We've got an order from a science museum for a giant talking robot head, the sort whose face is a projected picture. Visitors ask it something and one of five characters answers, so eyes and lips must change with the software. It's a one-off, one a year at most, like everything we build for single customers. They want it 2.8 m tall and no more than 1.6 m wide, with a neck and shoulders down to the floor, big round ears that glow whatever the face is doing, and a voice that comes from the head. From two metres off nobody should see pixels, so 1.5 mm or finer on the face.

It stands indoors on a concrete slab that we may drill. The whole lot, projector included, has to stay under 500 kg. Power is 220 V, 60 Hz, single phase, 420 W in all. Power, a network cable with the picture and speaker-level sound come up from floor ducts, and nothing may cross the tiles. The computer and amplifier sit in somebody else's rack. People will shove it, so it must take 500 N at 1.5 m up. Anything that looks like a handrail must hold 500 N at 0.9 m. Small children visit, so no opening round the projector over 5 mm. The fire officer wants large plastic parts in a V0 grade. Staff must be able to change the ear lights and any dust filter without stripping the head. If the head or its face has been off, the picture must land within 5 mm of where it was.

You have our own woodworking, CNC routing, machining, welding, 3D printing, vacuum forming and paint shops, and the usual outside suppliers for sheet metal, tube, castings, mouldings, spinnings, circuit boards and glass. We don't do glass-fibre lay-up.

The designer's answer:

**What the hall does to it**

Two loads matter. A 500 N shove at 1.5 m puts 500 × 1.488 = 744 N m on the foot of whatever holds the head up. A 500 N pull at 0.9 m acts on anything that can be gripped. The third demand is register: the picture must fall on the same nose and lips for years, and again after a strip-down.

**Light from the front, on a head that keeps still**

A projector inside the head would hide the machine. But a face 1.69 m high needs 1.1 × 1.69 = 1.86 m of throw with an ordinary wide lens, and the head is only about 1.4 m deep. The frame would also shadow the face. So the projector stands in front, in its own housing, and looks up at 28 degrees.

A nodding neck is the next temptation. The forehead is 840 mm from the mast, so one degree of turn moves it 15 mm under a picture that stays put. The head is therefore fixed, and eyes and lips move only in the image. The relief has a modelled nose, sockets and lips, so the light has something to sit on.

The projector is a bought 5000 lm unit, 1920 x 1200, on its side. The far peaks of the face are about 2.2 m along the beam: 2200 / 1.1 / 1920 = 1.04 mm a pixel, measured square to the beam. The forehead leans away from the light: 2.14 m up they meet at about 28 degrees, which stretches a pixel to about 1.8 mm. The last 50 mm or so of the face's two peaks leans back further than the light rises, and stays dark.

**A mast, a flange and a cage**

A 100 x 4 square tube stands on a 12 mm base plate with six M12 anchors and four gussets. With a section modulus near 45 cm³, 744 N m gives 17 MPa, and the top moves about 1.2 mm. A 60 x 3 tube would move 7 mm, and the picture would visibly slide.

The head frame is a separate weldment, so it can be moved and lifted. It sits on a 250 mm square flange with eight M12 bolts and two dowels 228 mm apart. The dowels' 0.3 mm of play lets the face stray about 1.1 mm either way. Above it an 80 x 4 spine carries hoops and beams of 40 x 3 tube. About 64 % of the shove reaches the lower cross bar, which hangs 660 mm below its hoop on two hangers: 320 × 0.66 / 2 = 106 N m each, or about 23 MPa. All frame parts are S235, sawn, bent or laser cut, then welded and painted.

**Skins for a single head**

The large shells are V0 ABS sheet, formed over routed bucks, 6 mm thick for the face and 5 mm for most others. Printed tiles would put seams under the picture. MDF hollowed to 25 mm weighs nearly three times as much per square metre. Forming asks for draft and generous radii, and the sheet will thin in the deep places. The crown's returned edge is held to about 70 mm at its deepest, for the router's reach.

Thick sculpted pieces (ear frames, throat, plinth, hubs) are routed MDF. The hub bars are printed in PETG, and the neck's ribs are sawn pine.

**Getting a shell back where it was**

A bolt clamped through ABS loosens as the plastic creeps. So 21 turned aluminium pads are bonded inside the head's shells, each located by a pip in a drilled dimple. An M8 bolt then clamps steel on aluminium, with 14 mm of thread engaged. Most bracket holes leave 3 mm each way, and slotted shims fill the gap that is gauged.

The face hangs on two pegs in vees before any bolt goes in. Vees have no play, so the face returns to the same seat with the same shims.

Neck and shoulder shells carry cemented ABS cleats, screwed to MDF panels through 9 mm holes. The 5 mm screws can slip 2 mm each way. I estimate up to 1.9 mm of movement between the two materials, so there is little to spare. That is too close for an estimate: the movement has to be worked out from the hall's range of temperature and humidity before release, and holes and washers must grow if it comes out higher.

**Hoses that people will hang on**

Four hoses run from floor to head, and visitors will treat them as rails. Foam alone would tear, so each covers a bent 33.7 x 3.2 steel pipe. The pipe is bonded in a welded sleeve at the foot and pinned at the top. With no help from the top, 500 N sideways at 0.9 m would give 500 × 833 / 2139 = 195 MPa in bending at the sleeve. The silver hoses run about 0.6 m back by that height, so they would twist as well and come right up to the 235 MPa yield. The top therefore has to hold too; with it I estimate about 87 MPa.

**Ears that light from within**

Each ear is an 890 mm MDF disc on a steel plate, hung on two dowels until its four bolts are in. A board with 180 LEDs lies behind a stepped opal polycarbonate lens and draws 30 strings × 15 mA = 0.45 A at 24 V. The ears have their own supply in the mast box, so they glow whatever the face is doing. Two M6 screws from outside release guard, ring and lens.

**Aiming by hand, then locking**

The projector needs setting once, so there are no motors. Plates slide or turn on each other under M5 screws in slots: 25 mm each way in lift, reach and side shift, 5 degrees each way in yaw and roll, and 15 to 35 degrees of pitch. M8 jacks carry lift and pitch while the clamps are slack.

The worst pitch moment is at 35 degrees, where the 7 kg projector's middle lies 121 mm behind the pivot: 8.3 N m, or roughly 10 with its shelf. Two screws at 55 mm radius, with 5 kN each and friction of 0.15, hold 82 N m. In lift, four screws hold 3 kN against roughly 25 kg.

Each range holds alone. At some combined ends the lens meets its hood or the housing front, so the slides should be used near their middles, and the hood must go down before the beam does.

**A housing that takes the knocks**

The 1.2 mm steel housing is screwed to the tray's flanges beside their own floor anchors, and touches neither projector nor cradle. The lens hood belongs to the housing and is closed by glass. A small child can still put an eye to that glass, against 5000 lm of laser light. A childproof railing, good for 500 N at 0.9 m, has to run from one side of the head round the housing to the other, as the housing is only 850 mm high and can be climbed. Staff need a locked gate in it to reach the filter. Two 120 mm fans blow in through a magnetic filter, and air leaves by 92 slots of 3.5 x 60. At 185 m³/h, 380 W warms the air by about 6 K. The real flow past filter and slots is to be measured.

**Wires**

Mains terminals lie in two closed, earthed steel boxes: one on the mast, one on the projector's tray. The ear leads climb the mast in clips to sockets under the flange, and a lead with two plugs goes on from there, so the head frame lifts off without cutting a wire. The loudspeaker sits behind the mouth.

**Building and servicing**

Base, plinth, mast box and wiring come first. The neck is closed round the mast, back panel last. Then come hoses, head frame, ears, face, crown, crown sides and skull. Shells come off in the reverse order, so reaching the face means removing the others first.

**Check against the brief**

- Height 2.8 m, width 1.6 m: met, at 2799 and 1552 mm over the hose feet.
- Under 500 kg: to be weighed. I estimate about 400 kg, but a tally by pieces may reach 440. Railing and finer projector have to share the last 60, so the railing should be aluminium.
- 500 N at 1.5 m: the steel meets it, with 17 MPa in the mast against a yield of 235. If one side takes the whole 320 N, its hanger sees 46 MPa and its cheek bracket 320 × 42 / 167 = 80 MPa. The floor anchors, and the give of the face shell between its brackets, are to be tested.
- 500 N on a handrail at 0.9 m: to be tested. I estimate 87 MPa in the pipe with both ends held, and the floor anchors are to be proved on site.
- Pixels of 1.5 mm or finer: met at the mouth and in the middle of each eye, at about 1 mm. Missed high on the forehead, at 1.8 mm and more, and at the eyes' outer corners and on the flanks, where the face turns away from the beam. The tips of the two peaks get no picture. The projector has to show 3840 pixels upright, on a picture no narrower than now and within 350 W: 1.8 / 2 = 0.9 mm at 2.14 m, or 0.9 × 10 / 9 = 1.0 mm with a 16:9 chip. The museum is to say whether the two peaks, where the light meets the skin at under 20 degrees, and the steepest flanks may stay dark or coarse.
- 420 W: met. Projector 350, ears 22 and fans 14 make 386 W, which leaves 34 W for supply losses.
- Cables from the ducts: met. The inlets are in the two units, and the cables come up inside them: through a 60 mm hole in the base plate, and through the open floor behind the projector's tray.
- Openings up to 5 mm: the slots are 3.5 mm. Joints are to be gauged after assembly.
- V0: met for the formed shells, the lenses and the hoses. Acrylic and common foam rubber carry no V0 grade, which the fire officer wants for large parts. So the 312 mm lenses are V0 opal polycarbonate and the hoses V0 foam rubber, the silver ones in a V0 jacket. The ears' glow through polycarbonate is to be tried. The PETG bars carry no V0 grade, but at 30 x 10 mm and 25 + 81 = 106 mm long they aren't large. The crown's slot back, also PETG, is bigger at 186 x 54 x 14 mm, and has to be printed in a V0 grade unless the fire officer counts it as small.
- Ear lights and filter: met, both from outside.
- Picture within 5 mm after removal: to be tested. The flange accounts for up to 2 × 1.1 = 2.2 mm, from one end of its play to the other.
- Voice from the head: the loudspeaker sits behind the mouth, but the face is closed there. How clearly the sound comes round it is to be tested; if speech is muffled, the face has to be finely pierced at the mouth.

**An eye at the lens, a coarse forehead**

Railing and finer projector aren't yet in the model that follows. Both hold up its release, the projector because cradle and hood are cut to fit it. So does the movement between ABS and MDF in neck and shoulders, which is still to be worked out.

Keeping a child's eye off the lens is missed until the railing stands. Its line clear of the beam, its ends against shoulders and hoses, its gate, and posts and anchors for 500 N at 0.9 m have to be worked out. For the picture, a projector has to be chosen first; then cradle, hood and housing are drawn to its size, weight and lens.

design.py (build123d, millimetres) builds the pieces and their assembly, and ends with product, the parts list, where each made piece names the folder of its shop programs. Its other words: bodies: what moves as one, the first standing still; joins: how the copies of a body hold; joints: a tree, each at 0 in the pose drawn; after: joints that move first; holds_by: the pair that keeps a setting, or hand, or load; stops: copies that meet at the end of a range; followers: pushed along until they touch; cables: drawn only; order: each copy with the way it comes from, and how far; show: about six seconds of the product at work; stands: false if it is held, hung or bolted down; mounted: what a wall, door or bench holds; yearly: how many are made in a year; spec: the ratings, loads, sizes and flows of such a product; drives: what moves each axis. Part 1 of 5:

FILE: design.py
"""Giant projection-face robot head: a fixed sculpture on a steel frame, and the projector unit that gives it its face.

The face looks along -y, the mast stands at the origin, +x is the robot's left. Nothing is driven: eyes and lips move in the image.
"""

import functools
import math
from bisect import bisect

from build123d import *


BOND, PAINT = 0.2, 0.1  # glue line; the coats between a formed shell and what it bears on

FACE_WALL = 6
FACE_EQUATOR = 100  # y at which the rows are widest
FACE_ROWS = [  # z, front y, half width, fullness across, fullness in depth
    (738, -330, 133, 2.5, 2.5), (752, -458, 193, 2.5, 2.7), (791, -496, 242, 2.45, 2.85), (852, -512, 280, 2.4, 3.05),
    (931, -544, 319, 2.4, 3.1), (1021, -597, 372, 2.5, 3.25), (1128, -644, 439, 2.6, 3.6), (1246, -678, 496, 2.65, 3.75),
    (1369, -699, 536, 2.7, 3.8), (1493, -716, 558, 2.7, 3.6), (1612, -755, 571, 2.7, 3.35), (1737, -815, 593, 2.65, 3.15),
    (1866, -839, 619, 2.6, 3.0), (2001, -834, 632, 2.6, 2.8), (2136, -810, 617, 2.65, 2.65), (2265, -773, 574, 2.7, 2.55),
    (2380, -722, 510, 2.7, 2.5), (2470, -632, 432, 2.7, 2.45), (2530, -505, 345, 2.7, 2.4), (2562, -320, 240, 2.65, 2.4)]
FACE_SWELLS = [  # x, z, half width, half height, rise
    (290, 1555, 160, 110, -112), (150, 1560, 70, 90, -22),  # eye socket, its inner corner
    (0, 840, 110, 55, 22), (0, 1218, 62, 52, 14), (92, 1186, 38, 44, 44), (58, 1146, 28, 18, -14),  # chin, nose tip, wing, nostril
    (0, 1085, 20, 36, -6), (205, 1018, 40, 34, -8)]  # philtrum, corner of the mouth
NOSE_ROWS = [(1060, 0, 70), (1100, 3, 70), (1135, 24, 72), (1170, 68, 72), (1215, 101, 70), (1260, 106, 68), (1320, 94, 66),
             (1400, 68, 64), (1500, 36, 64), (1600, 9, 66), (1680, 0, 70), (1740, 0, 70)]  # z, rise, half width
EYE_X, EYE_Z, EYE_HALF, EYE_OPEN, EYE_SLANT = 320, 1566, 142, 54, 0.28
EYEBALL, LID_STEP, LID_SOFT, LID_FOLD = (100, 70, 36), 11, 11, (44, 18, -5)  # half width, half height, rise; above the lid, half height, rise
MOUTH_Z, MOUTH_HALF, MOUTH_SMILE = 988, 190, 30
LIPS = [(42, 30, 27), (0, 17, -7), (-46, 32, 25)]  # above the mouth's line, half height, rise
FACE_EDGE = [  # the rear edge as seen from the side: y, z
    (-395, 640), (-395, 700), (-395, 745), (-378, 790), (-294, 868), (-240, 928), (-220, 974), (-248, 1004), (-310, 1030), (-360, 1069), (-382, 1114),
    (-370, 1174), (-337, 1249), (-307, 1340), (-283, 1435), (-263, 1546), (-263, 1605), (-295, 1658), (-367, 1731), (-420, 1790),
    (-440, 1832), (-424, 1878), (-367, 1955), (-306, 2027), (-276, 2075), (-289, 2125), (-338, 2187), (-398, 2252), (-453, 2320),
    (-510, 2378), (-560, 2420), (-590, 2470), (-602, 2530)]
FACE_PEAK_X, FACE_PEAK_Z, NOTCH_HALF, NOTCH_Z, NOTCH_R = 205, 2434, 122, 2216, 16
TEMPLE_HOLES, TEMPLE_D = [(-420, 2151), (-456, 2063), (-362, 2075)], 50  # y, z
BUSH_D, BUSH_LENGTH = 60, 32

# Crown and crown sides: domes whose edges roll over into a return
CROWN_WALL, CROWN_EQUATOR, CROWN_FULL, CROWN_ORIGIN = 5, 1950, 2.37, 2400
CROWN_ROWS = [(-845, 2075, 150), (-790, 2243, 297), (-700, 2409, 422), (-570, 2543, 526), (-400, 2669, 610), (-200, 2765, 662),
              (0, 2799, 680), (200, 2769, 666), (380, 2665, 606), (520, 2502, 510), (610, 2300, 385), (660, 2098, 230)]  # y, top z, half width
CROWN_OUTLINE = [(0, -788, 600), (106, -781, 14), (155, -719, 100), (187, -648, 120), (208, -430, 300), (229, -156, 50), (473, -112, 200), (600, 32, 200),
                 (600, 240, 400), (484, 482, 24), (240, 552, 600)]  # where the roll starts, in plan: x, y, radius
CROWN_RETURN = [(-850, 24), (-620, 35), (-200, 43), (300, 70), (660, 42)]
CROWN_ROLL, CROWN_DRAFT, SIDE_ROLL, SIDE_BEVEL, SIDE_RETURN = 18, 3, 12, 20, 40
CROWN_SLOT, SLOT_BACK, SLOT_FLOOR = (-736, 80, 30), (186, 54, 14), 3  # y, length in plan, width; length, width, thickness
SIDE_WALL, PLATE_WALL = 5, 8
SIDE_AT, SIDE_TURN, SIDE_RISE, SIDE_SPIN = (470, -310, 2440), 25, 36, -35  # the side panel's own plane
SIDE_TOP, SIDE_SLOPES, SIDE_RADII, SIDE_TWIST = 42, (-0.05, 0.06), (540, 660), 2350
SIDE_OUTLINE = [(-330, -146, 8), (-253, -137, 200), (-135, -149, 300), (-30, -156, 300), (70, -173, 300), (170, -182, 300), (256, -190, 8), (283, -110, 40),
                (347, 7, 40), (381, 66, 14), (326, 166, 40), (160, 173, 300), (18, 210, 300), (-177, 282, 20), (-267, 86, 600)]
SIDE_SLOTS, SIDE_SLOT = [(-218, -78), (-250, -80), (-282, -82)], (60, 18, 80)  # length, width, angle
PLATE_OUTLINE = [(-92, -54, 14), (112, -98, 20), (234, 112, 14), (190, 128, 14), (160, 100, 14), (22, 116, 14), (8, 146, 14), (-42, 152, 14)]
PLATE_SLOT_AT, PLATE_SLOT = (-52, 2), (44, 11, 76)

# Rear skull and its hatch
FLANGE_TOP, FLOOR_T = 1550, 4
SKULL_WALL, SKULL_HALF, SKULL_ARCH_Z, SKULL_RIM, SKULL_BACK, SKULL_DRAFT, SKULL_R = 5, 370, 2000, 60, 480, 7, 45
SKULL_HATCH, SKULL_HATCH_Z, SKULL_HATCH_R, HATCH_LAP, HATCH_T = (450, 560), 1880, 150, 30, 4
HATCH_BOSS_D, HATCH_BOSS_H = 20, 12

# Ears, measured outward from the ear plate's inner face
EAR_X, EAR_Y, EAR_Z, EAR_R = 400, 0, 1760, 445
EAR_PLATE_T, DISH_T, FRAME_T, EAR_BOLT_R, EAR_BORE = 8, 3, 40, 200, 292
SPOKE_ANGLE, SPOKE_W, WINDOW_RADII, WINDOW_R = 62, 60, (268, 380), 16
LENS_D, LENS_SEAT_D, LENS_T, LENS_STEPS = 312, 313, 20, [(135, 4), (108, 8), (81, 12), (54, 16)]  # radius, depth
RING_PROFILE = [(148, 0), (245, 0), (245, 42), (232, 62), (205, 62), (205, 38), (168, 38), (148, 18)]  # radius, height
GUARD_W, GUARD_T, GUARD_TILT = 52, 22, 5
GUARD_SCREW_R, GUARD_SINK = 186, (13, 8)  # two sunk M6 hold guard, ring and lens, so the light board is changed from outside
EAR_DOWEL_R, EAR_DOWEL_LENGTH = 170, 40  # the ear hangs on two dowels until it is bolted
ARC_R, ARC_SPAN, ARC_MID, ARC_FROM, ARC_T, ARC_BEVEL = 552, 58, 15, 4, 44, 10
HOOD_RADII, HOOD_SPAN, HOOD_MID, HOOD_T = (404, 445), 40, 94, 100
FIN_R, FIN_SPAN, FIN_MID, FIN_T = 600, 48, 92, 36  # it rises behind the hood, up under the crown

# Neck
PLINTH_H = 68
NECK_HALF, NECK_TAPER, NECK_WALL, NECK_TOP = 200, 2, 5, FLANGE_TOP - 4
NECK_FRONT, NECK_BACK, NECK_PANEL_T = -192, 247, 18
NECK_SIDE_X, NECK_LEAN, NECK_SLIM, NECK_FRONT_SLOPE, NECK_BACK_SLOPES, NECK_BLEND = 345, 7, 78, 0.52, (1.0, 0.37), 22
FLUTE_FROM, FLUTE_PAST, FLUTE_SAG, FLUTE_Z, FLUTE_END = 60, 10, 0.08, 560, 170  # from the front rim, past the ridge, depth over width; its round foot
THROAT_R, THROAT_CENTRE, THROAT_CROWN_R, THROAT_CROWN = 2650, (2016, -510), 1100, 17
THROAT_TILT, THROAT_FOOT_Y, THROAT_LENGTH, THROAT_T, THROAT_LIFT = 23, -554, 935, 76, 0.5
CHEVRONS, CHEVRON_FIRST, CHEVRON_PITCH, GROOVE_W, GROOVE_DEPTH = 6, 188, 108, 12, 14
CHEVRON = [(176, 5.6, 0), (112, 8, -45), (86, 6.5, -84), (58, 4, -134)]  # half width, its loss a step, height: end, knee, bar, pocket
RIBS, RIB_FIRST, RIB_PITCH, RIB_LENGTH, RIB_SECTION = 5, 665, 150, 305, [(0, 0), (72, 0), (72, 14), (0, 100)]
NECK_HATCH, NECK_HATCH_Z, NECK_HATCH_R, TRIMMER_HOLE = (240, 420), 380, 20, 10

# Cleats. ABS cleats are cemented inside each ABS shell of neck and shoulders, and screwed to the MDF. The rims butt dry,
# and every screw passes a hole that lets it slip 2 each way: ABS and MDF move by 1.9 at most from the neck's middle to its ends.
CLEAT_LENGTH, CLEAT_T, CLEAT_LEG, CLEAT_R, CLEAT_SCREW, SLIP_HOLE = 50, 16, 36, 7, (5, 35), 9
CLEAT_PILOT, MDF_PILOT, THROAT_PILOT_DEPTH, SHOULDER_PILOT_DEPTH, SHOULDER_WEB, SHOULDER_SINK = 4, 3.5, 20, 31, 14, 20
CLEATS = {  # angle between panel and shell, the screw from their corner, its hole, heights
    "throat": (120, 52, SLIP_HOLE, (210, 420, 840)), "baffle": (117.5, 38, CLEAT_PILOT, (1030, 1450)), "upper back": (110, 38, CLEAT_PILOT, (790, 1090, 1420)),
    "lower back": (135, 38, CLEAT_PILOT, (130, 320)), "shoulder": (86, 38, CLEAT_PILOT, (120, 210))}
SHOULDER_SCREWS = [(-120, 320), (-30, 260), (-10, 440)]  # y, z: from inside the neck

# Shoulders: each facet by three of its corners (x, y, z), anticlockwise from outside
SHOULDER_WALL, SHOULDER_R, SHOULDER_RIM = 5, 9, 360
SHOULDER_X, SHOULDER_LEAN = 535, 13
SHOULDER_FACETS = [
    [(360, -262, 0), (466, -254, 0), (371, -152, 440)], [(466, -254, 0), (535, -190, 0), (439, -78, 415)],
    [(371, -152, 440), (439, -78, 415), (403, 150, 570)], [(371, -152, 440), (375, 90, 604), (300, 90, 612)],
    [(403, 100, 570), (403, 200, 570), (360, 200, 604)], [(535, 262, 0), (470, 330, 0), (403, 182, 570)],
    [(470, 337, 0), (360, 345, 0), (360, 250, 570)], [(360, -262, -40), (360, 345, -40), (535, 0, -20)]]
VENTS, VENT = [(138, 482), (162, 482), (186, 482)], (66, 10)  # y, z; length, width
HUB_Y, HUB_PROFILE = 195, [(272, 545), (205, 590), (174, 590), (160, 574)]  # radius, x
BARS, BAR_W, BAR_T, BAR_FROM = 5, 30, 10, 520

# Plinth, hose feet and hoses
PLINTH_NOSE, PLINTH_CORNER, PLINTH_SIDE, PLINTH_STEP, PLINTH_BACK, PLINTH_CHAMFER, LOBE_R = -768, (243, -732), 420, -266, 300, 14, 102
FOOT_H, FOOT_R, FOOT_HALF = 35, 96, 160
# The hoses serve as grab rails. Each core is bonded with epoxy in a sleeve that is welded to anchored plate, and pinned in its socket
BASE_T, CORE_D, CORE_WALL, CORE_BORE, SLEEVE = 12, 33.7, 3.2, 34.5, (42.4, 34, 55)
FOOT_PLATE, FOOT_ANCHORS = [(-78, 140, 12), (84, 52, 48)], [(-55, 105), (-55, -105), (56, 0)]  # for M10 anchors
FOOT_BORE, ANCHOR_ROOM, SLEEVE_ROOM, BASE_LOBE_R = 70, (30, 14), 56, 45  # foot and boss slide up the hose to bare the anchors
SILVER_D, SILVER_RIB, SILVER_PITCH, BLACK_D, HOSE_BORE, HOSE_SEAT, HOSE_PLAY = 62, 1, 12, 68, 35, 15, 0.5
SOCKET_D, SOCKET_H, SOCKET_BASE, SOCKET_SEAT, SOCKET_FLOAT = 90, 70, 16, 12, 4  # the core ends that far short of the socket's floor
CORE_PIN, CORE_PIN_DOWN = (10, 60, 2), 38  # ISO 8752; the core is drilled through its socket at the trial build, so it can't hold the head off its flange
HOSE_TOP = FLANGE_TOP - SOCKET_BASE - SOCKET_FLOAT
SILVER_PATH = [(332, -456, BASE_T), (332, -456, 275), (396, -10, 640), (175, 400, 1225), (175, 400, HOSE_TOP)]
BLACK_PATH = [(680, 170, BASE_T), (680, 170, 160), (750, 406, 681), (560, 515, 1232), (280, 400, 1410), (280, 400, HOSE_TOP)]
SILVER_RADII, BLACK_RADII = [330, 1200, 400], [220, 1000, 450, 110]
COLLAR_PROFILE = [(64, 0), (64, 7), (40, 32), (38, 36)]  # radius, height
BOSS_PROFILE = [(64, 0), (64, 18), (58, 24), (50, 24), (50, 44), (44, 50)]


# Fastenings
CLEAR = {3: 3.4, 4: 4.5, 5: 5.5, 6: 6.6, 8: 9, 10: 11, 12: 14}
TAP_DRILL = {3: 2.5, 4: 3.3, 5: 4.2, 6: 5, 8: 6.8, 10: 8.5, 12: 10.2}
WASHERS = {  # bore, outside, thickness: DIN 6798 drawn without its teeth, ISO 7093, ISO 7089, DIN 7349, DIN 6340
    4: (4.3, 8, 0.5), 5: (5.3, 15, 1), 6: (6.4, 12, 1.6), 8: (8.4, 16, 1.6), 12: (13, 24, 2.5), "heavy": (8.4, 21, 4),
    "plain 4": (4.3, 9, 0.8), "shim 5": (5.3, 15, 2), "clamp 8": (8.4, 23, 4), "clamp 10": (10.5, 28, 4)}
CLINCH = {3: (4.2, 6.3, 1.5), 4: (5.4, 7.9, 2)}  # self-clinching nut: hole, body, height
SETTING_HOLE = 11  # for an M8 through MDF, under a heavy washer: it takes up the weldment's tolerance
HEXAGONS = {4: (7, 0, 3.2), 5: (8, 3.5, 0), 6: (10, 0, 5.2), 8: (13, 5.3, 0), 10: (16, 6.4, 0), 12: (18, 7.5, 0)}  # ISO 4017, 4032: across flats, head, nut
TAPPING_CLEAR, TAPPING_PILOT, WOOD_PILOT, WOOD_PILOT_DEPTH = 4.5, 3.3, 3, 18
INSERT_D, INSERT_PILOT, INSERT_LENGTH, INSERT_DRILLED = {6: 12, 8: 13}, {6: 9, 8: 11.5}, 20, 22  # screw-in inserts for wood

# Base and mast
BASE_PLAY, BASE_OUTLINE = 2, [(188, -688, 30), (298, -370, 30), (298, 168, 30), (208, 258, 30)]
ANCHORS, DUCT, DUCT_D = [(120, -440), (235, -100), (120, 170)], (-150, 60), 60  # for M12 anchors, which are set in the slab on site
PLINTH_OPENING, PLINTH_BOLTS = [(165, -490, 30), (275, -250, 30), (275, 60, 30), (170, 215, 30)], [(205, -470), (235, 165)]
MAST, SPINE, ARM, TUBE = (100, 4, 8), (80, 4, 8), (60, 3, 6), (40, 3, 6)  # square tube: width, wall, corner radius
GUSSET, GUSSET_T = (120, 250, 20), 8  # foot, height, land
FLANGE_W, FLANGE_T, MAST_FLANGE_T, FLANGE_BORE, FLANGE_PITCH = 250, 12, 15, 50, 90
DOWELS, DOWEL_D, DOWEL_LENGTH, DOWEL_PRESS, DOWEL_PLAY = [(45, 105), (-45, -105)], 10, 20, 0.03, 0.3  # ISO 2338; the play lets the face stray 1.1 at most
STAY_Z, STAY_PLATE, STAY_BOLT_X = (643, 1450), (120, 44, 8), 42
BAFFLE_STAY_Z, THROAT_STAYS, THROAT_PLATE = (990, 1450), {"lower": 320, "upper": 820}, (120, 56, 8)  # the throat's are measured up its back
CLIP_Z, VENT_HOLE, EAR_VENT = (800, 1050, 1300), 4, 12
SHOULDER_WINDOW = [(-20, 90, 40), (240, 90, 40), (180, 520, 40), (70, 520, 40)]

# Head frame
SPINE_TOP, CAP_W, CAP_T, BEAM_LENGTH = 2630, 92, 12, 300
HOOP_HALF, HOOP_R, LONG_HOOP, SHORT_HOOP, CHEEK_Y, JAW_POST_X = 320, 150, 520, 300, -410, 130
CHEEK_Z, BROW_Z, FOREHEAD_Z, TOP_Z, NAPE_Z, CROWN_Z = 1260, 1920, 2220, 2460, 2180, 2600  # middle of each tube
FLOOR_FRONT, FLOOR_OPENING, SOCKET_BOLT_HOLE, PLUG_AT, PLUG_HOLE = -200, 230, 18, (170, -45), 70  # fingers reach an ear lead's plug through the floor
# The pads are bonded to the shells on the bench, in polyurethane, each with its pip in a jig-drilled dimple. A shell is carried and located before a bolt goes in:
# the face by two pegs in vees, a crown side by a peg in a hole, the crown by its four sloping brackets, the skull by its floor.
# Slots stop crown and crown sides turning. The other holes let a pad lie 3 off each way, and slotted shims (2 drawn, none to 6) fill the gap that is left.
PAD_D, PAD_H, PAD_DOME_R, PAD_THREAD, PAD_DRILLED, PAD_SHIM, SHIM = 50, 30, 300, 18, 22, 2, (50, 30, 9)  # the shim: length, width, slot
PIP, DIMPLE, PEG, PEG_PLAY, VEE_RISE = (3.6, 1.4), (4, 1.5), (12, 22, 2), 0.3, 8  # diameter, length; the peg's lead-in; the vee's tips stand over the peg's axis
BRACKET_W, BRACKET_T, BRACKET_FLANGE, BRACKET_HOLE_AT, BRACKET_HOLE, BRACKET_SLOT = 40, 5, 52, 32, 14, 8.5
BRACKET_LEGS = {"jaw": 40, "cheek": 220, "brow": 200, "forehead": 150, "temple": 150, "vertex": 240, "ear side": 240, "crown front": 170, "crown rear": 120,
                "crown flank": 160, "skull": 140, "face peg": 150, "side peg": 170}
PAD_KINDS = {"face": ("jaw", "cheek", "brow", "forehead"), "crown side": ("temple", "vertex", "ear side"), "crown": ("crown front", "crown rear", "crown flank"), "skull": ("skull", "nape")}
PEG_KINDS, SLOTTED_KINDS = {"face": ("face peg",), "crown side": ("side peg",)}, ("ear side", "crown front", "crown rear")
FACE_LIFT, FACE_LIFT_LEAN = 40, 35  # the face leaves its vees upward and forward
EAR_ARM_W, EAR_HUB_R = 70, 80

# Electrics
DISC_D, DISC_T, DISC_SCREW_R, DISH_SCREW_R, BOARD_T, BOARD_SCREW_R, LIGHT_PLUG_R = 288, 5, 110, 412, 1.6, 138, 138
EAR_SOCKET_ANGLE, EAR_SOCKET_R, EAR_LEAD_WAY = SPOKE_ANGLE + 135, 178, (80, 30)
BOX_T, BOX_GAP, PILLAR_H, PILLAR_INSET, PILLAR_THREAD, PORT_Z = 2, 0.3, 60, 14, 10, 32  # both closed steel boxes; their lids stand on pillars
INLET_CUT, SOCKET_HOLE, GLAND_HOLE = (27.5, 47.5, 2), 16.2, 16.2  # IEC 60320 C14; GX16; M16
INLET_TABS = [(4, 14), (-4, 14), (0, -12)]  # live, neutral, earth
GEAR_BOX, GEAR_Z, GEAR_SCREW_Y, EARTH_AT, MAST_EARTH_AT = (220, 280), 430, 128, (88, -60), (0, -10)
GEAR_INLET, GEAR_SOCKETS, GEAR_GLANDS = (270, -50), [(270, 60), (180, -100)], [(90, -68), (90, 68)]  # the wall's way outward, and the place along it
SUPPLY_AT, SUPPLY, SUPPLY_HOLES, SUPPLY_POLES = (0, 60), (129, 97, 30), (105, 77), (7, 9.5)  # poles: count, pitch
SUPPLY_SCREW_IN = 2  # the most that its maker allows
DIMMER_AT, DIMMER, DIMMER_HOLES, STANDOFF_D, STANDOFF_H = (-25, -60), (80, 56), (72, 48), 4.2, 8
DIMMER_IN, DIMMER_OUTS, TRIMMER_AT, LID_TRIMMER_HOLE = 22, (12, -12), (-28, 12.5), 6  # from the middle of the board
SPEAKER_Z, SPEAKER_CUT, SPEAKER_PITCH, SPEAKER_RIM, SPEAKER_CLIP_AT = 1080, 93, 81.5, 2, (85, 1000)
TAB, TAB_T, TAB_END, TAB_SCREWS = (88, 44, 8), 3, 20, [(-57, 12), (-57, -12)]  # under the mast's flange, it holds an ear's socket; measured from the socket

# Projector housing: the top is flat, the tail slopes and tapers, the sides and the back lean
HOUSING_FRONT, HOUSING_HALF, HOUSING_H, HOUSING_FLAT, HOUSING_TAIL = -2170, 200, 850, 360, 200  # at the top
HOUSING_SLOPE, HOUSING_TAPER, HOUSING_LEAN = 15, 27, 7
HOUSING_T, WELD_GAP, FRONT_LIP, FRONT_LEDGE, FRONT_SCREWS = 1.2, 0.15, 20, 25, [(12, 800), (12, 16)]  # behind the front, below the top
SIDE_EARTH_AT, FRONT_EARTH_AT = (300, 600), (220, 250)
WINDOW, WINDOW_Z, FILTER, FILTER_RIM, FILTER_MESH = (160, 260, 40), 565, (160, 300, 3), 12, 0.5
FAN_W, FAN_T, FAN_PITCH, FAN_BORE, FAN_DOWN, FAN_GUARD_T = 120, 38, 105, 115, (600, 450), 1.6
GRILLE_SLOT, GRILLE_PITCH, GRILLE_WEB = 3.5, 6, 4  # no child's finger enters
OUTLET_X, OUTLET_TOP, OUTLET_LENGTH, OUTLET_ROWS = 160, 770, 60, 46  # on either side of the lens hood
DOOR, DOOR_DOWN, DOOR_LAP, FAN_CLIP_AT = (146, 72), 742, 16, (92, 680)  # the door lies before the mains switch, its fuse and the fans' plug

# Projector and its cradle
CRADLE_Y, CRADLE_T, PIVOT_Z, BEAM_PITCH = -2370, 6, 252, 28
NEST_GAP, SLOT_W = WASHERS["shim 5"][2], 6  # a side between two bent channels, filled at each screw by shims of 0.5 to 3.5 as they come out; for M5
SHIFT, YAW, PITCH, ROLL = 25, 5, (15 - BEAM_PITCH, 35 - BEAM_PITCH), 5
TRAY_T, TRAY_LENGTH, TRAY_TAIL, TRAY_LIP, TRAY_SCREW = 3, 300, (175, 195), 40, (110, 828)  # the tail's half width and length; the screw: from the middle, below the housing's top
TRAY_ANCHORS, TRAY_EARTH_AT, TRAY_RELIEF, STAND_STUDS = (540, 220), (175, -190), 10, [(0, 80), (0, -80)]
VIDEO_X, VIDEO_Z, VIDEO_TAB, VIDEO_HOLE, VIDEO_CLIP_AT = -145, 30, (50, 44), 20.2, (-156.5, -240)
MAINS_BOX, MAINS_Y, MAINS_INLET, MAINS_SOCKET, MAINS_GLAND, MAINS_EARTH_AT = (220, 150), -265, (270, -35), (270, 40), (0, -40), (88, -25)
FAN_SUPPLY_AT, FAN_SUPPLY, FAN_SUPPLY_HOLES, FAN_SUPPLY_POLES = (-50, 22), (78, 51, 28), [(27.5, 0), (-27.5, 0)], (5, 7.62)
STRIP_AT, STRIP, STRIP_PITCH, STRIP_WEB = (52, 2), (33.5, 21, 17.5), 11.5, 6.2
STAND_HALF, STAND_LENGTH, STAND_TOP, STAND_ANCHORS, LIFT_SCREW = 130, 240, 107, (160, 160), (70, 67)
SADDLE_LENGTH, SADDLE_TOP, REACH_SCREW_Y, SIDE_SCREW_X, YAW_R = 280, 142, 125, 115, 55
REACH_PLATE, SIDE_PLATE = (250, 330), (304, 160)
YOKE_HALF, YOKE_NOSE_R, PITCH_R = 72, 22, 55
ROCKER_WEB, ROCKER_HALF, ROCKER_LEG_W, ROLL_Z, ROLL_R, SHELF_TOP = 35, 75, 50, 72, 40, 110  # from the pivot
PROJECTOR, PROJECTOR_Y, PROJECTOR_HOLES, PROJECTOR_LIFT, LENS_Z, LENS_R = (120, 270, 340), 60, (140, 180), 16, 56, 48  # the holes are in its base, which stands upright
JACK_POST_D, JACK_POST_H, JACK_THREAD, JACK_PITCH, JACK_DOME_R = 20, 90.5, 20, 1.25, 6  # an M8 jack carries the saddle, and another the rocker, while their clamps are slack
HEIGHT_JACK_AT, PITCH_JACK_AT, JACK_LENGTHS = (0, -20), (30, -45), (80, 40)
GUIDE_AT, GUIDE_D, GUIDE_PLAY, GUIDE_LENGTH = (60, -20), 20, 0.06, 100  # a post under the saddle keeps it level on its jack
GUIDE_SLEEVE, GUIDE_RELIEF, GUIDE_LEAD_IN = (32, 96), (21, 20), 1  # diameter, length; the relief keeps the bore clear of the weld
LENS_TIP = 295

# The lens hood stands out of the housing and is fixed to it, so a knock doesn't reach the projector. Glass closes its mouth.
SHROUD_D, SHROUD_WALL, SHROUD_LENGTH = 160, 2, 85
SHROUD_PLATE, SHROUD_T, SHROUD_OPENING, SHROUD_SCREWS, SHROUD_LIFT = (240, 410, 15), 2, (170, 150), (200, 220), 60  # it slides up and down to suit the beam's pitch
GLASS_D, GLASS_T, GLASS_SUNK, GLASS_SEAT_BORE, GLASS_SEAT_T, GLASS_SEAT_PLAY = 155, 4, 3, 145, 3, 0.3  # bedded in silicone on a ring


def sin(a):
    return math.sin(math.radians(a))


def cos(a):
    return math.cos(math.radians(a))


def tan(a):
    return math.tan(math.radians(a))


def bell(d, half):
    return math.exp(-(d / half) ** 2)


def blend(a, b, width):
    """The lesser of a and b, rounded where they are within width of each other."""
    near = max(width - abs(a - b), 0) / width
    return min(a, b) - near ** 3 * width / 6


def fair(rows, knots=None):
    """A fair curve (natural cubic spline) through rows of sizes, as a function of the knots; these are 0, 1, 2 ... if left out."""
    knots = knots or range(len(rows))
    steps = [b - a for a, b in zip(knots, knots[1:])]
    bends = []
    for column in zip(*rows):
        upper, right = [0], [0]
        for i in range(1, len(steps)):
            pivot = 2 * (steps[i - 1] + steps[i]) - steps[i - 1] * upper[-1]
            kink = 6 * ((column[i + 1] - column[i]) / steps[i] - (column[i] - column[i - 1]) / steps[i - 1])
            upper.append(steps[i] / pivot)
            right.append((kink - steps[i - 1] * right[-1]) / pivot)
        bend = [0]
        for u, r in zip(upper[::-1], right[::-1]):
            bend.insert(0, r - u * bend[0])
        bends.append(bend)

    def at(s):
        i = min(max(bisect(knots, s) - 1, 0), len(steps) - 1)
        t = (s - knots[i]) / steps[i]
        return [(1 - t) * a + t * b - t * (1 - t) * ((2 - t) * m[i] + (1 + t) * m[i + 1]) * steps[i] ** 2 / 6 for a, b, m in zip(rows[i], rows[i + 1], bends)]
    return at


def solve(f, low, high):
    """Where f changes sign between low and high."""
    start = f(low) > 0
    for _ in range(44):
        middle = (low + high) / 2
        low, high = (middle, high) if (f(middle) > 0) == start else (low, middle)
    return low


def under(skin, u, v, depth):
    """The point at that depth under a skin, and the skin's outward normal there."""
    normal = (skin(u + 1e-4, v) - skin(u - 1e-4, v)).cross(skin(u, v + 1e-4) - skin(u, v - 1e-4))
    normal = (normal * 1e6).normalized()
    return skin(u, v) - normal * depth, normal


def seat(skin, u, v, depth, radius):
    """Like under, for a flat ring that is glued in there: its rim stands half a glue line off the shell."""
    at, normal = under(skin, u, v, depth)
    a, b = ((under(skin, u + du, v + dv, depth)[0] - at) * 1000 for du, dv in ((1e-3, 0), (0, 1e-3)))
    ways = [(cos(k) / a.length, sin(k) / b.length) for k in range(0, 360, 30)]
    rim = [under(skin, u + du * far, v + dv * far, depth)[0] for du, dv in ways for far in [radius / (a * du + b * dv).length]]
    return at - normal * (BOND / 2 + max(0, *((at - p).dot(normal) for p in rim))), normal


@functools.cache
def patch_nodes(degree):
    """Where a patch meets its skin, and the weights that turn those points into Bezier poles."""
    nodes = [(1 - cos(180 * k / degree)) / 2 for k in range(degree + 1)]
    rows = [[math.comb(degree, j) * t ** j * (1 - t) ** (degree - j) for j in range(degree + 1)] + [float(t == s) for s in nodes] for t in nodes]
    for i in range(degree + 1):
        pivot = [v / rows[i][i] for v in rows[i]]
        rows = [pivot if k == i else [v - row[i] * p for v, p in zip(row, pivot)] for k, row in enumerate(rows)]
    return nodes, [row[degree + 1:] for row in rows]


@functools.cache
def quilt(skin, across, along, degree, depth):
    """The poles of the patches at that depth under a skin, [row][column][v][u]; across and along are the seams' u and v."""
    nodes, weights = patch_nodes(degree)
    poles = lambda points: [tuple(sum(w * p[i] for w, p in zip(row, points)) for i in range(3)) for row in weights]
    spot = functools.cache(lambda u, v: tuple(under(skin, u, v, depth)[0] if depth else skin(u, v)))

    def patch(u0, u1, v0, v1):
        rows = [poles([spot(u0 * (1 - s) + u1 * s, v0 * (1 - t) + v1 * t) for s in nodes]) for t in nodes]
        return list(zip(*map(poles, zip(*rows))))
    return [[patch(u0, u1, v0, v1) for u0, u1 in zip(across, across[1:])] for v0, v1 in zip(along, along[1:])]


def hem(patches):
    """The poles of each stretch of a quilt's edge."""
    return [p[k] for k in (0, -1) for p in patches[k]] + [[line[k] for line in row[k]] for k in (0, -1) for row in patches]


def thick(pattern, outer, inner):
    """The solid between two depths under a skin."""
    a, b = quilt(*pattern, outer), quilt(*pattern, inner)
    nets = [p for row in a + b for p in row] + list(zip(hem(a), hem(b)))
    return Solid(Shell([Face.make_bezier_surface(net) for net in nets]))


def pan_skin(dome, drop, corners, roll, draft, wall):
    """The pattern of a dome(x, y) that rolls over at corners into a return, drop(y) high. u runs round the edge, and v through the section:
    0 to 3 the dome, 4 the roll, 5 the return, 6 and 7 its trimmed foot, 8 to 12 back along the inside."""
    edges = [span for edge in rounded(corners).outer_wire().order_edges() for span in spans(edge, math.ceil(edge.length / 220))]
    up = Vector(0, 0, 1)
    foot = lambda x, y: dome(x, y) - up * drop(y)

    @functools.cache
    def section(u):
        edge = edges[int(u) % len(edges)]
        spot, way = edge @ (u % 1), edge % (u % 1)
        ball = lambda step: under(dome, spot.X + step * way.X, spot.Y + step * way.Y, roll)
        (centre, top), run = ball(0), (ball(0.1)[0] - ball(-0.1)[0]).normalized()
        level = run.cross(up).normalized()
        lean = math.degrees(math.asin(sin(draft) / level.cross(run).Z))
        out = level * cos(lean) + level.cross(run) * sin(lean)
        outer, inner, down = centre + out * roll, centre + out * (roll - wall), (out * out.Z - up).normalized()

        def landing(start, above):
            height = lambda p: (p - (base := under(foot, p.X, p.Y, -above))[0]).dot(base[1])
            return start + down * solve(lambda s: height(start + down * s), 0, 2 * drop(spot.Y))
        trim = landing(outer, wall)
        return spot, centre, top, out, [outer, trim, foot(trim.X, trim.Y), landing(inner, 0), inner]

    def skin(u, v):
        spot, centre, top, out, rim = section(u)
        depth, far = (0, v) if v < 6 else (wall, 12 - v)
        if far <= 3:
            return under(dome, spot.X * far / 3, spot.Y * far / 3, depth)[0]
        if far <= 4:
            return centre + (top * (4 - far) + out * (far - 3)).normalized() * (roll - depth)
        return rim[int(v) - 4] * (1 - v % 1) + rim[int(v) - 3] * (v % 1)
    return skin, tuple(range(len(edges) + 1)), tuple(range(13)), 6


def pan(pattern):
    return Solid(Shell([Face.make_bezier_surface(net) for row in quilt(*pattern, 0) for net in row]))


def seams(count, start=0):
    return tuple(start + (1 - start) * k / count for k in range(count + 1))


def spans(edge, count):
    return [edge.trim(k / count, (k + 1) / count) for k in range(count)]


def rounded(corners):
    """A flat face through corners (x, y, radius)."""
    points, edges = [Vector(c[0], c[1]) for c in corners], []
    arcs = [bend(points[i - 1], p, points[(i + 1) % len(points)], corners[i][2]) for i, p in enumerate(points)]
    for before, arc in zip(arcs[-1:] + arcs, arcs):
        edges.append(Edge.make_line(before[-1], arc[0]))
        if len(arc) == 3:
            edges.append(Edge.make_three_point_arc(*arc))
    face = Face(Wire(edges))
    return face if face.normal_at().Z > 0 else -face


def bend(a, b, c, radius):
    """Start, middle and end of the arc that rounds the corner b."""
    u, w = (a - b).normalized(), (c - b).normalized()
    half = u.get_angle(w) / 2
    return [b + u * (radius / tan(half)), b + (u + w).normalized() * (radius / sin(half) - radius), b + w * (radius / tan(half))] if radius else [b]


def both(half):
    """A symmetric outline from its right half."""
    return half + [(-c[0], *c[1:]) for c in half[::-1] if c[0]]


def turned(profile):
    """A solid about z from corners (radius, height)."""
    return Solid.revolve(Face(Wire.make_polygon([(r, 0, z) for r, z in profile])), 360, Axis.Z)


def sided(plane, side):
    """The plane of a left-hand piece (side 1), or that of its mirror image (side -1)."""
    flip = lambda v: Vector(side * v.X, v.Y, v.Z)
    return Plane(flip(plane.origin), flip(plane.x_dir) * side, flip(plane.z_dir))


def mirrored(piece):
    with BuildPart() as part:
        add(piece)
        mirror(about=Plane.YZ, mode=Mode.REPLACE)
    return part.part


ON_FLOOR, BELOW = (Align.CENTER, Align.CENTER, Align.MIN), (Align.CENTER, Align.CENTER, Align.MAX)
SIDES = (1, -1)


# ---- Face

face_row, nose_row = fair(FACE_ROWS), fair([r[1:] for r in NOSE_ROWS], [r[0] for r in NOSE_ROWS])


def face_relief(x, z):
    """How far nose, eyes and lips stand before the plain egg."""
    rise = sum(h * bell(z - sz, b) * sum(bell(x - at, a) for at in {sx, -sx}) for sx, sz, a, b, h in FACE_SWELLS)
    nose, half = nose_row(min(max(z, NOSE_ROWS[0][0]), NOSE_ROWS[-1][0]))
    rise += nose * bell(x, half)
    along = abs(x) - EYE_X
    up = z - EYE_Z - EYE_SLANT * along
    lid = math.hypot(up, LID_SOFT) - EYE_OPEN * (1 - (along / EYE_HALF) ** 2) - LID_SOFT / 2
    rise += EYEBALL[2] * bell(along, EYEBALL[0]) * bell(up, EYEBALL[1]) - LID_STEP * (1 - math.tanh(lid / LID_SOFT)) / 2
    rise += LID_FOLD[2] * bell(up - EYE_OPEN * (1 - (along / EYE_HALF) ** 2) - LID_FOLD[0], LID_FOLD[1]) * bell(along, EYE_HALF)
    full = bell(x * x / MOUTH_HALF, 0.75 * MOUTH_HALF)
    above, thin = z - MOUTH_Z - MOUTH_SMILE * (1 - bell(x, 0.8 * MOUTH_HALF)), 0.55 + 0.45 * bell(x, 0.7 * MOUTH_HALF)
    return rise + full * sum(h * thin * bell(above - at * thin, b) for at, b, h in LIPS)


def face_skin(u, v):
    z, front, half, n, m = face_row(v * (len(FACE_ROWS) - 1))
    across = sin(84 * (0.72 * u + 0.28 * u ** 3))
    x = half * across
    return Vector(x, FACE_EQUATOR + (front - FACE_EQUATOR) * (1 - abs(across) ** n) ** (1 / m) - face_relief(x, z), z)


def on_face(z, x=None, y=None):
    """u and v of the skin at that height and x (or y), on the left half."""
    v = solve(lambda v: face_skin(0, v).Z - z, 0, 1)
    return solve(lambda u: face_skin(u, v).X - x if y is None else face_skin(u, v).Y - y, 0, 1), v


FACE_ACROSS = (0.06, 0.13, 0.2, 0.27, 0.34, 0.41, 0.48, 0.55, 0.62, 0.7, 0.84, 1)
FACE_ALONG = tuple(v for k, v in enumerate(seams(76)) if k % 4 == 0 or k % 2 == 0 and 12 < k < 44 or 36 < k < 43)
FACE_QUILT = (face_skin, (*(-u for u in FACE_ACROSS[::-1]), 0, *FACE_ACROSS), FACE_ALONG, 7)


@functools.cache
def face_edge():
    return Edge.make_spline([(-700, y, z) for y, z in FACE_EDGE])


def face_ledge():
    """All that lies behind the face's rear edge."""
    edge = face_edge()
    a, b = edge @ 0, edge @ 1
    corners = [b, Vector(b.X, 1200, b.Z), Vector(a.X, 1200, a.Z), a]
    return Solid.extrude(Face(Wire([*spans(edge, 9), *(Edge.make_line(p, q) for p, q in zip(corners, corners[1:]))])), (1400, 0, 0))


@functools.cache
def face_outline():
    """The trim line as seen from the front, x and z: it runs just inside the foot of the wall, one wall before the edge."""
    edge, inset = face_edge(), lambda z: 3 + 1.2 * math.tanh((z - 2250) / 100)
    foot = [edge @ (k / 150) + Vector(0, -(edge % (k / 150)).Z, (edge % (k / 150)).Y) * FACE_WALL for k in range(151)]
    chin_y = FACE_EDGE[0][0] - FACE_WALL
    chin = solve(lambda v: face_skin(0, v).Y - chin_y, 0, 0.1)
    side = [under(face_skin, *on_face(face_skin(0, chin).Z + rise, y=chin_y), inset(0))[0] for rise in (0.6, 2.5, 7)]
    side += [under(face_skin, *on_face(p.Z, y=p.Y), inset(p.Z))[0] for p in foot if side[-1].Z + 10 < p.Z < FACE_PEAK_Z - 24]
    side = [Vector(p.X, p.Z) for p in side] + [Vector(FACE_PEAK_X + 90, FACE_PEAK_Z - 7), Vector(FACE_PEAK_X + 2 * NOTCH_R, FACE_PEAK_Z)]
    flip = lambda points: [Vector(-p.X, p.Y) for p in points[::-1]]
    rim = Edge.make_spline(flip(side) + [Vector(0, face_skin(0, chin).Z + inset(0))] + side)
    notch = [side[-1], Vector(FACE_PEAK_X, FACE_PEAK_Z), Vector(NOTCH_HALF, NOTCH_Z)]
    return Face(Wire([*spans(rim, 15), *path_edges(notch + flip(notch), [NOTCH_R] * 4)]))


def path_edges(corners, radii):
    """Straights and arcs through corners."""
    points = [Vector(c) for c in corners]
    arcs = [points[:1], *(bend(a, b, c, r) for a, b, c, r in zip(points, points[1:], points[2:], radii)), points[-1:]]
    edges = []
    for before, arc in zip(arcs, arcs[1:]):
        edges += [Edge.make_line(before[-1], arc[0])] + ([Edge.make_three_point_arc(*arc)] if len(arc) == 3 else [])
    return edges


def temple_planes():
    """Inside the face at each temple hole, z outward."""
    spots = [seat(face_skin, *on_face(z, y=y), FACE_WALL, BUSH_D / 2) for y, z in TEMPLE_HOLES]
    return [sided(Plane(at, z_dir=normal), side) for side in SIDES for at, normal in spots]


def make_face_shell():
    with BuildPart() as part:
        extrude(Plane.XZ.offset(100) * face_outline(), 900, dir=(0, -1, 0))
        add(face_ledge(), mode=Mode.SUBTRACT)
        add(thick(FACE_QUILT, 0, FACE_WALL), mode=Mode.INTERSECT)
        with Locations(*temple_planes()):
            Cylinder(TEMPLE_D / 2, 5 * FACE_WALL, mode=Mode.SUBTRACT)
        with Locations(*dimples("face")):
            add(dimple(), mode=Mode.SUBTRACT)
    return part.part


def make_temple_bush():
    with BuildPart() as part:
        Cylinder(BUSH_D / 2, BUSH_LENGTH, align=ON_FLOOR)
        Cylinder(TEMPLE_D / 2, BUSH_LENGTH, align=ON_FLOOR, mode=Mode.SUBTRACT)
    return part.part


# ---- Crown

crown_row, crown_return = (fair([r[1:] for r in rows], [r[0] for r in rows]) for rows in (CROWN_ROWS, CROWN_RETURN))


def crown_skin(x, y):
    top, half = crown_row(y)
    return Vector(x, y, CROWN_EQUATOR - CROWN_ORIGIN + (top - CROWN_EQUATOR) * max(1 - abs(x / half) ** CROWN_FULL, 0) ** (1 / CROWN_FULL))


CROWN_PAN = pan_skin(crown_skin, lambda y: crown_return(y)[0], both(CROWN_OUTLINE), CROWN_ROLL, CROWN_DRAFT, CROWN_WALL)


def make_crown():
    with BuildPart() as part:
        add(pan(CROWN_PAN))
        with BuildSketch(Plane.XY.offset(-300)), Locations((0, CROWN_SLOT[0])):
            SlotOverall(*CROWN_SLOT[1:], rotation=90)
        extrude(amount=800, mode=Mode.SUBTRACT)
        with Locations(*dimples("crown")):
            add(dimple(), mode=Mode.SUBTRACT)
    return part.part


SLOT_ENDS = [under(crown_skin, 0, CROWN_SLOT[0] - s * CROWN_SLOT[1] / 2, CROWN_WALL)[0] for s in SIDES]
SLOT_PLANE = Plane(sum(SLOT_ENDS, Vector()) / 2, (1, 0, 0), Vector(1, 0, 0).cross(SLOT_ENDS[1] - SLOT_ENDS[0]))


def make_slot_back():
    """Glued behind the tongue, it makes the slot a blind recess."""
    length, width, thickness = SLOT_BACK
    patch = (crown_skin, (-width, width), tuple(CROWN_SLOT[0] + k * CROWN_SLOT[1] / 3 for k in range(-2, 3)), 6)
    with BuildPart() as part:
        with BuildSketch(Plane.XY.offset(-thickness / 2)):
            RectangleRounded(width, length, 10)
        extrude(amount=2 * thickness)
        add(SLOT_PLANE.to_local_coords(thick(patch, CROWN_WALL + BOND, 3 * thickness)), mode=Mode.INTERSECT)
        with BuildSketch(Plane.XY.offset(SLOT_FLOOR - thickness / 2)):
            SlotOverall(length - 14, CROWN_SLOT[2], rotation=90)
        extrude(amount=2 * thickness, mode=Mode.SUBTRACT)
    return part.part


SIDE_PLANE = Plane(SIDE_AT, (sin(SIDE_TURN), cos(SIDE_TURN), 0), (cos(SIDE_RISE) * cos(SIDE_TURN), -cos(SIDE_RISE) * sin(SIDE_TURN), sin(SIDE_RISE)))
SIDE_PLANE = Plane(SIDE_PLANE.location * Rot(0, 0, SIDE_SPIN))


def side_skin(x, y):
    return Vector(x, y, SIDE_TOP + SIDE_SLOPES[0] * x + SIDE_SLOPES[1] * y - x * x / (2 * SIDE_RADII[0]) - y * y / (2 * SIDE_RADII[1]) + x * y / SIDE_TWIST)


SIDE_QUILT = (side_skin, (-520, -170, 170, 520), (-380, -110, 170, 510), 5)
SIDE_PAN = pan_skin(side_skin, lambda y: SIDE_RETURN, SIDE_OUTLINE, SIDE_ROLL, SIDE_BEVEL, SIDE_WALL)


@functools.cache
def make_left_crown_side():
    with BuildPart() as part:
        add(pan(SIDE_PAN))
        with BuildSketch(Plane.XY.offset(-300)), Locations(*SIDE_SLOTS):
            SlotOverall(*SIDE_SLOT)
        extrude(amount=400, mode=Mode.SUBTRACT)
        with Locations(*dimples("crown side")):
            add(dimple(), mode=Mode.SUBTRACT)
    return part.part


def make_right_crown_side():
    return mirrored(make_left_crown_side())


@functools.cache
def make_left_crown_plate():
    with BuildPart() as part:
        extrude(Plane.XY.offset(-300) * rounded(PLATE_OUTLINE), 400)
        add(thick(SIDE_QUILT, -BOND - PLATE_WALL, -BOND), mode=Mode.INTERSECT)
        with BuildSketch(Plane.XY.offset(-300)), Locations(PLATE_SLOT_AT):
            SlotOverall(*PLATE_SLOT)
        extrude(amount=400, mode=Mode.SUBTRACT)
    return part.part


def make_right_crown_plate():
    return mirrored(make_left_crown_plate())


# ---- Rear skull. Its own z points to the rear, its own y up from the skull floor.

SKULL_FOOT = FLANGE_TOP + FLOOR_T
SKULL_PLANE = Plane((0, SKULL_RIM, SKULL_FOOT), (-1, 0, 0), (0, 1, 0))
SKULL_DEPTH = SKULL_BACK - SKULL_RIM


def skull_body(depth):
    """The skull at that depth under its skin; it runs on past its rim and its foot."""
    half, arch, past = SKULL_HALF - depth / cos(SKULL_DRAFT) + 20 * tan(SKULL_DRAFT), SKULL_ARCH_Z - SKULL_FOOT, 20
    with BuildPart() as part:
        with BuildSketch(Plane.XY.offset(-past)):
            with BuildLine():
                Polyline((-half, arch), (-half, 200 - half), (half, 200 - half), (half, arch))
                ThreePointArc((half, arch), (0, arch + half), (-half, arch))
            make_face()
        extrude(amount=past + SKULL_DEPTH - depth, taper=SKULL_DRAFT)
        fillet(part.edges().group_by(Axis.Z)[-1], SKULL_R - depth)
    return part.part


def hatch_screws(size, radius):
    """Six places round a hatch, from its middle."""
    return [(x * (size[0] + HATCH_LAP) / 2, y * (size[1] / 2 - radius)) for x in SIDES for y in (-1, 0, 1)]


def make_skull():
    with BuildPart() as part:
        add(skull_body(0))
        add(skull_body(SKULL_WALL), mode=Mode.SUBTRACT)
        split(bisect_by=Plane.XY)
        split(bisect_by=Plane.ZX.offset(PAINT))
        with BuildSketch(Plane.XY.offset(SKULL_DEPTH)), Locations((0, SKULL_HATCH_Z - SKULL_FOOT)):
            RectangleRounded(*SKULL_HATCH, SKULL_HATCH_R)
            with Locations(*hatch_screws(SKULL_HATCH, SKULL_HATCH_R)):
                Circle(TAPPING_PILOT / 2)
        extrude(amount=-2 * SKULL_WALL, mode=Mode.SUBTRACT)
        with Locations(*dimples("skull")):
            add(dimple(), mode=Mode.SUBTRACT)
    return part.part


def make_hatch_boss():
    with BuildPart() as part:
        Cylinder(HATCH_BOSS_D / 2, HATCH_BOSS_H, align=ON_FLOOR)
        Cylinder(TAPPING_PILOT / 2, HATCH_BOSS_H, align=ON_FLOOR, mode=Mode.SUBTRACT)
    return part.part


def hatch(size, radius):
    with BuildPart() as part:
        with BuildSketch():
            RectangleRounded(size[0] + 2 * HATCH_LAP, size[1] + 2 * HATCH_LAP, radius + HATCH_LAP)
            with Locations(*hatch_screws(size, radius)):
                Circle(TAPPING_CLEAR / 2, mode=Mode.SUBTRACT)
        extrude(amount=HATCH_T)
    return part.part


def make_skull_hatch():
    return hatch(SKULL_HATCH, SKULL_HATCH_R)


# ---- Ears. Their own z points outward, their own x to the socket, which lies between two spokes.

EAR_PLANE = Plane((EAR_X, EAR_Y, EAR_Z), (0, 1, 0), (1, 0, 0))
FRAME_FROM = EAR_PLATE_T + DISH_T
FRAME_TO = FRAME_FROM + FRAME_T


def ear(side, height, angle=EAR_SOCKET_ANGLE):
    """A place on an ear's axis, turned up from the rear by angle."""
    return sided(EAR_PLANE, side).location * Location((0, 0, height), (0, 0, angle if side > 0 else 180 - angle))


def ring_of(radius, count, start=0):
    return [(radius * cos(start + 360 * k / count), radius * sin(start + 360 * k / count)) for k in range(count)]


EAR_BOLTS, DISC_SCREWS, DISH_SCREWS = ring_of(EAR_BOLT_R, 4, 45), ring_of(DISC_SCREW_R, 4), ring_of(DISH_SCREW_R, 8)
EAR_DOWELS, GUARD_SCREWS = ring_of(EAR_DOWEL_R, 2, 45), ring_of(GUARD_SCREW_R, 2)
GUARD_INSERTS = [at for side in SIDES for at in ring_of(GUARD_SCREW_R, 2, side * (EAR_SOCKET_ANGLE - GUARD_TILT))]  # one pair serves the left ear, the other the right

def make_ear_dish():
    with BuildPart() as part:
        with BuildSketch():
            Circle(EAR_R - 2)
            with Locations((EAR_SOCKET_R, 0)):
                Circle(SOCKET_HOLE / 2, mode=Mode.SUBTRACT)
            with Locations(*EAR_BOLTS):
                Circle(CLEAR[8] / 2, mode=Mode.SUBTRACT)
            with Locations(*EAR_DOWELS):
                Circle(CLEAR[DOWEL_D] / 2, mode=Mode.SUBTRACT)
            with Locations(*DISC_SCREWS, *DISH_SCREWS):
                Circle(TAPPING_CLEAR / 2, mode=Mode.SUBTRACT)
        extrude(amount=DISH_T)
    return part.part


def ear_windows():
    with BuildSketch() as sketch:
        Circle(WINDOW_RADII[1])
        Circle(WINDOW_RADII[0], mode=Mode.SUBTRACT)
        for angle in (45, -45):
            Rectangle(2 * EAR_R, SPOKE_W, rotation=angle, mode=Mode.SUBTRACT)
        fillet([v for v in sketch.vertices()], WINDOW_R)
    return sketch.sketch


def ear_lead_way():
    """From the bore to the socket, under the ring"""
    return Pos(EAR_SOCKET_R + (EAR_LEAD_WAY[1] - EAR_LEAD_WAY[0]) / 2, 0) * slot(*EAR_LEAD_WAY)


def make_ear_frame():
    with BuildPart() as part:
        Cylinder(EAR_R, FRAME_T, align=ON_FLOOR)
        extrude(ear_windows(), FRAME_T, mode=Mode.SUBTRACT)
        Cylinder(EAR_BORE / 2, FRAME_T, align=ON_FLOOR, mode=Mode.SUBTRACT)
        with Locations((0, 0, FRAME_T - LENS_T)):
            Cylinder(LENS_SEAT_D / 2, LENS_T, align=ON_FLOOR, mode=Mode.SUBTRACT)
        extrude(ear_lead_way(), FRAME_T, mode=Mode.SUBTRACT)
        with Locations(*EAR_BOLTS):
            Cylinder(INSERT_PILOT[8] / 2, FRAME_T, align=ON_FLOOR, mode=Mode.SUBTRACT)
        with Locations(*GUARD_INSERTS):
            Cylinder(INSERT_PILOT[6] / 2, FRAME_T, align=ON_FLOOR, mode=Mode.SUBTRACT)
        with Locations(*EAR_DOWELS):
            Cylinder((DOWEL_D + DOWEL_PLAY) / 2, FRAME_T, align=ON_FLOOR, mode=Mode.SUBTRACT)
        with Locations(*DISH_SCREWS):
            Cylinder(WOOD_PILOT / 2, WOOD_PILOT_DEPTH, align=ON_FLOOR, mode=Mode.SUBTRACT)
    return part.part


LENS_PROFILE = [(0, 0), (LENS_D / 2, 0), (LENS_D / 2, LENS_T)] + [
    (r, LENS_T - d) for (r, depth), above in zip(LENS_STEPS, [0] + [s[1] for s in LENS_STEPS]) for d in (above, depth)] + [(0, LENS_T - LENS_STEPS[-1][1])]


def make_ear_lens():
    """Of opal sheet; a ring of LEDs, closer to each other than to it, lies under each step."""
    with BuildPart() as part:
        add(turned(LENS_PROFILE))
    return part.part


def make_ear_ring():
    with BuildPart() as part:
        add(turned(RING_PROFILE))
        with Locations(*GUARD_SCREWS):
            Cylinder(CLEAR[6] / 2, GUARD_SEAT, align=ON_FLOOR, mode=Mode.SUBTRACT)
    return part.part


GUARD_R, GUARD_SEAT = RING_PROFILE[5]


def make_ear_guard():
    with BuildPart() as part:
        with BuildSketch():
            Circle(GUARD_R - 0.5)
            Rectangle(2 * GUARD_R, GUARD_W, mode=Mode.INTERSECT)
        extrude(amount=GUARD_T)
        with Locations(Plane.XY.offset(GUARD_T)), Locations(*GUARD_SCREWS):
            CounterBoreHole(CLEAR[6] / 2, GUARD_SINK[0] / 2, GUARD_SINK[1])
    return part.part


def sector(inner, outer, span, thickness):
    with BuildPart() as part:
        with BuildSketch():
            Circle(outer)
            Circle(inner, mode=Mode.SUBTRACT)
            Polygon((0, 0), (2 * outer, -2 * outer * tan(span / 2)), (2 * outer, 2 * outer * tan(span / 2)), align=None, mode=Mode.INTERSECT)
        extrude(amount=thickness)
    return part.part


def make_ear_arc():
    with BuildPart() as part:
        add(sector(EAR_R + 0.1, ARC_R, ARC_SPAN, ARC_T))
        chamfer(part.edges().group_by(Axis.Z)[-1].sort_by(SortBy.LENGTH)[-1], ARC_BEVEL)
    return part.part


def make_ear_hood():
    return sector(*HOOD_RADII, HOOD_SPAN, HOOD_T)


def make_ear_fin():
    return sector(EAR_R + 0.1, FIN_R, FIN_SPAN, FIN_T)


# ---- Neck

NECK_PLANE = Plane((NECK_HALF, 0, PLINTH_H), (0, 1, 0), (cos(NECK_TAPER), 0, sin(NECK_TAPER)))
NECK_HEIGHT = NECK_TOP - PLINTH_H - 4
THROAT_PLANE = Plane((0, THROAT_FOOT_Y, PLINTH_H), (1, 0, 0), (0, -cos(THROAT_TILT), sin(THROAT_TILT)))
BAFFLE_PLANE = Plane.XZ.offset(-NECK_FRONT - NECK_PANEL_T)
THROAT_AXIS = THROAT_PLANE.to_local_coords(Vector(0, *THROAT_CENTRE))
THROAT_BOLTS = both([(STAY_BOLT_X, up) for up in THROAT_STAYS.values()])


def neck_half(z):
    """Half the width of the panels between the neck's two sides."""
    return NECK_HALF - 0.75 * BOND - (z - PLINTH_H) * tan(NECK_TAPER)


def neck_skin(u, v):
    y, up = 470 * u - 170, (NECK_HEIGHT + 160) * v - 80
    z = PLINTH_H + up
    front = blend(THROAT_CENTRE[0] - math.sqrt(THROAT_R ** 2 - (z - THROAT_CENTRE[1]) ** 2), NECK_FRONT, 60) + 2
    side = (NECK_SIDE_X - NECK_HALF) * cos(NECK_LEAN) / cos(NECK_LEAN - NECK_TAPER) - up * tan(NECK_LEAN - NECK_TAPER)
    back = NECK_BACK_SLOPES[1] + (NECK_BACK_SLOPES[0] - NECK_BACK_SLOPES[1]) * (1 - math.tanh((z - 520) / 120)) / 2
    top = -blend(-side, -NECK_SLIM, NECK_BLEND)
    width = top / NECK_FRONT_SLOPE + FLUTE_PAST - FLUTE_FROM
    flute = FLUTE_SAG * width * max(1 - (2 * (y - front - FLUTE_FROM) / width - 1) ** 2 - (max(FLUTE_Z - z, 0) / FLUTE_END) ** 2, 0) ** 3
    return Vector(y, up, blend(blend(NECK_FRONT_SLOPE * (y - front), top, NECK_BLEND), back * (NECK_BACK - 2 - y), NECK_BLEND) - flute)


NECK_QUILT = (neck_skin, seams(16, -1), seams(14), 6)


@functools.cache
def make_left_neck_side():
    with BuildPart() as part:
        with Locations((-170, NECK_HEIGHT / 2 + BOND)):
            Box(880, NECK_HEIGHT, 200, align=ON_FLOOR)
        add(thick(NECK_QUILT, 0, NECK_WALL), mode=Mode.INTERSECT)
        with Locations(*[NECK_PLANE.location.inverse() * plane.location for plane in shoulder_seats()]):
            Cylinder(SLIP_HOLE / 2, 4 * NECK_WALL, mode=Mode.SUBTRACT)
    return part.part


def make_right_neck_side():
    return mirrored(make_left_neck_side())


def throat_height(x, y):
    """The throat's front above its flat back."""
    radius = THROAT_R + THROAT_CROWN - THROAT_CROWN_R + math.sqrt(THROAT_CROWN_R ** 2 - x * x)
    return THROAT_AXIS.Z + math.sqrt(radius ** 2 - (y - THROAT_AXIS.Y) ** 2)


def throat_skin(u, v):
    x, y = 600 * (u - 0.5), (THROAT_LENGTH + 200) * v - 100
    return Vector(x, y, throat_height(x, y))


def throat_half(y):
    return neck_half(THROAT_PLANE.from_local_coords((0, y, throat_height(NECK_HALF, THROAT_AXIS.Y))).Z)


def chevrons():
    """For each chevron: the middle line of its groove, that of its pocket's rim, and the height of their floor."""
    out = []
    for k in range(CHEVRONS):
        end, knee, bar, low = [(half - k * loss, CHEVRON_FIRST + k * CHEVRON_PITCH + up) for half, loss, up in CHEVRON]
        out.append((both([end, knee, bar]), both([bar, low]), round(min(throat_height(*p) for p in (end, knee, low)) - GROOVE_DEPTH)))
    return out


def make_throat():
    with BuildPart() as part:
        with BuildSketch():
            Polygon(*both([(throat_half(y), y) for y in (-THROAT_T, THROAT_LENGTH)]), align=None)
        extrude(amount=THROAT_T)
        split(bisect_by=Plane((0, THROAT_LIFT, 0), z_dir=(0, cos(THROAT_TILT), sin(THROAT_TILT))))
        for groove, pocket, floor in chevrons():
            with BuildSketch(Plane.XY.offset(floor)):
                Polygon(*pocket[::-1], align=None)
                for a, b in [*zip(groove, groove[1:]), *zip(pocket, pocket[1:])]:
                    SlotCenterPoint(((a[0] + b[0]) / 2, (a[1] + b[1]) / 2), b, GROOVE_W)
            extrude(amount=THROAT_T, mode=Mode.SUBTRACT)
        add(thick((throat_skin, seams(1), seams(1), 6), 0, 2 * THROAT_T), mode=Mode.INTERSECT)
        with Locations(*THROAT_BOLTS):
            Cylinder(INSERT_PILOT[8] / 2, INSERT_DRILLED, align=ON_FLOOR, mode=Mode.SUBTRACT)
        with Locations(*cleat_holes(THROAT_PLANE, "throat")):
            Cylinder(MDF_PILOT / 2, THROAT_PILOT_DEPTH, align=ON_FLOOR, mode=Mode.SUBTRACT)
    return part.part


BAFFLE_FOOT = math.ceil(THROAT_PLANE.from_local_coords((0, THROAT_LENGTH, throat_height(0, THROAT_LENGTH))).Z) + 1


def neck_panel(foot):
    """The outline of a flat panel between the neck's sides; its own y is the height above the floor."""
    return rounded(both([(neck_half(z), z, 0) for z in (foot, NECK_TOP)]))
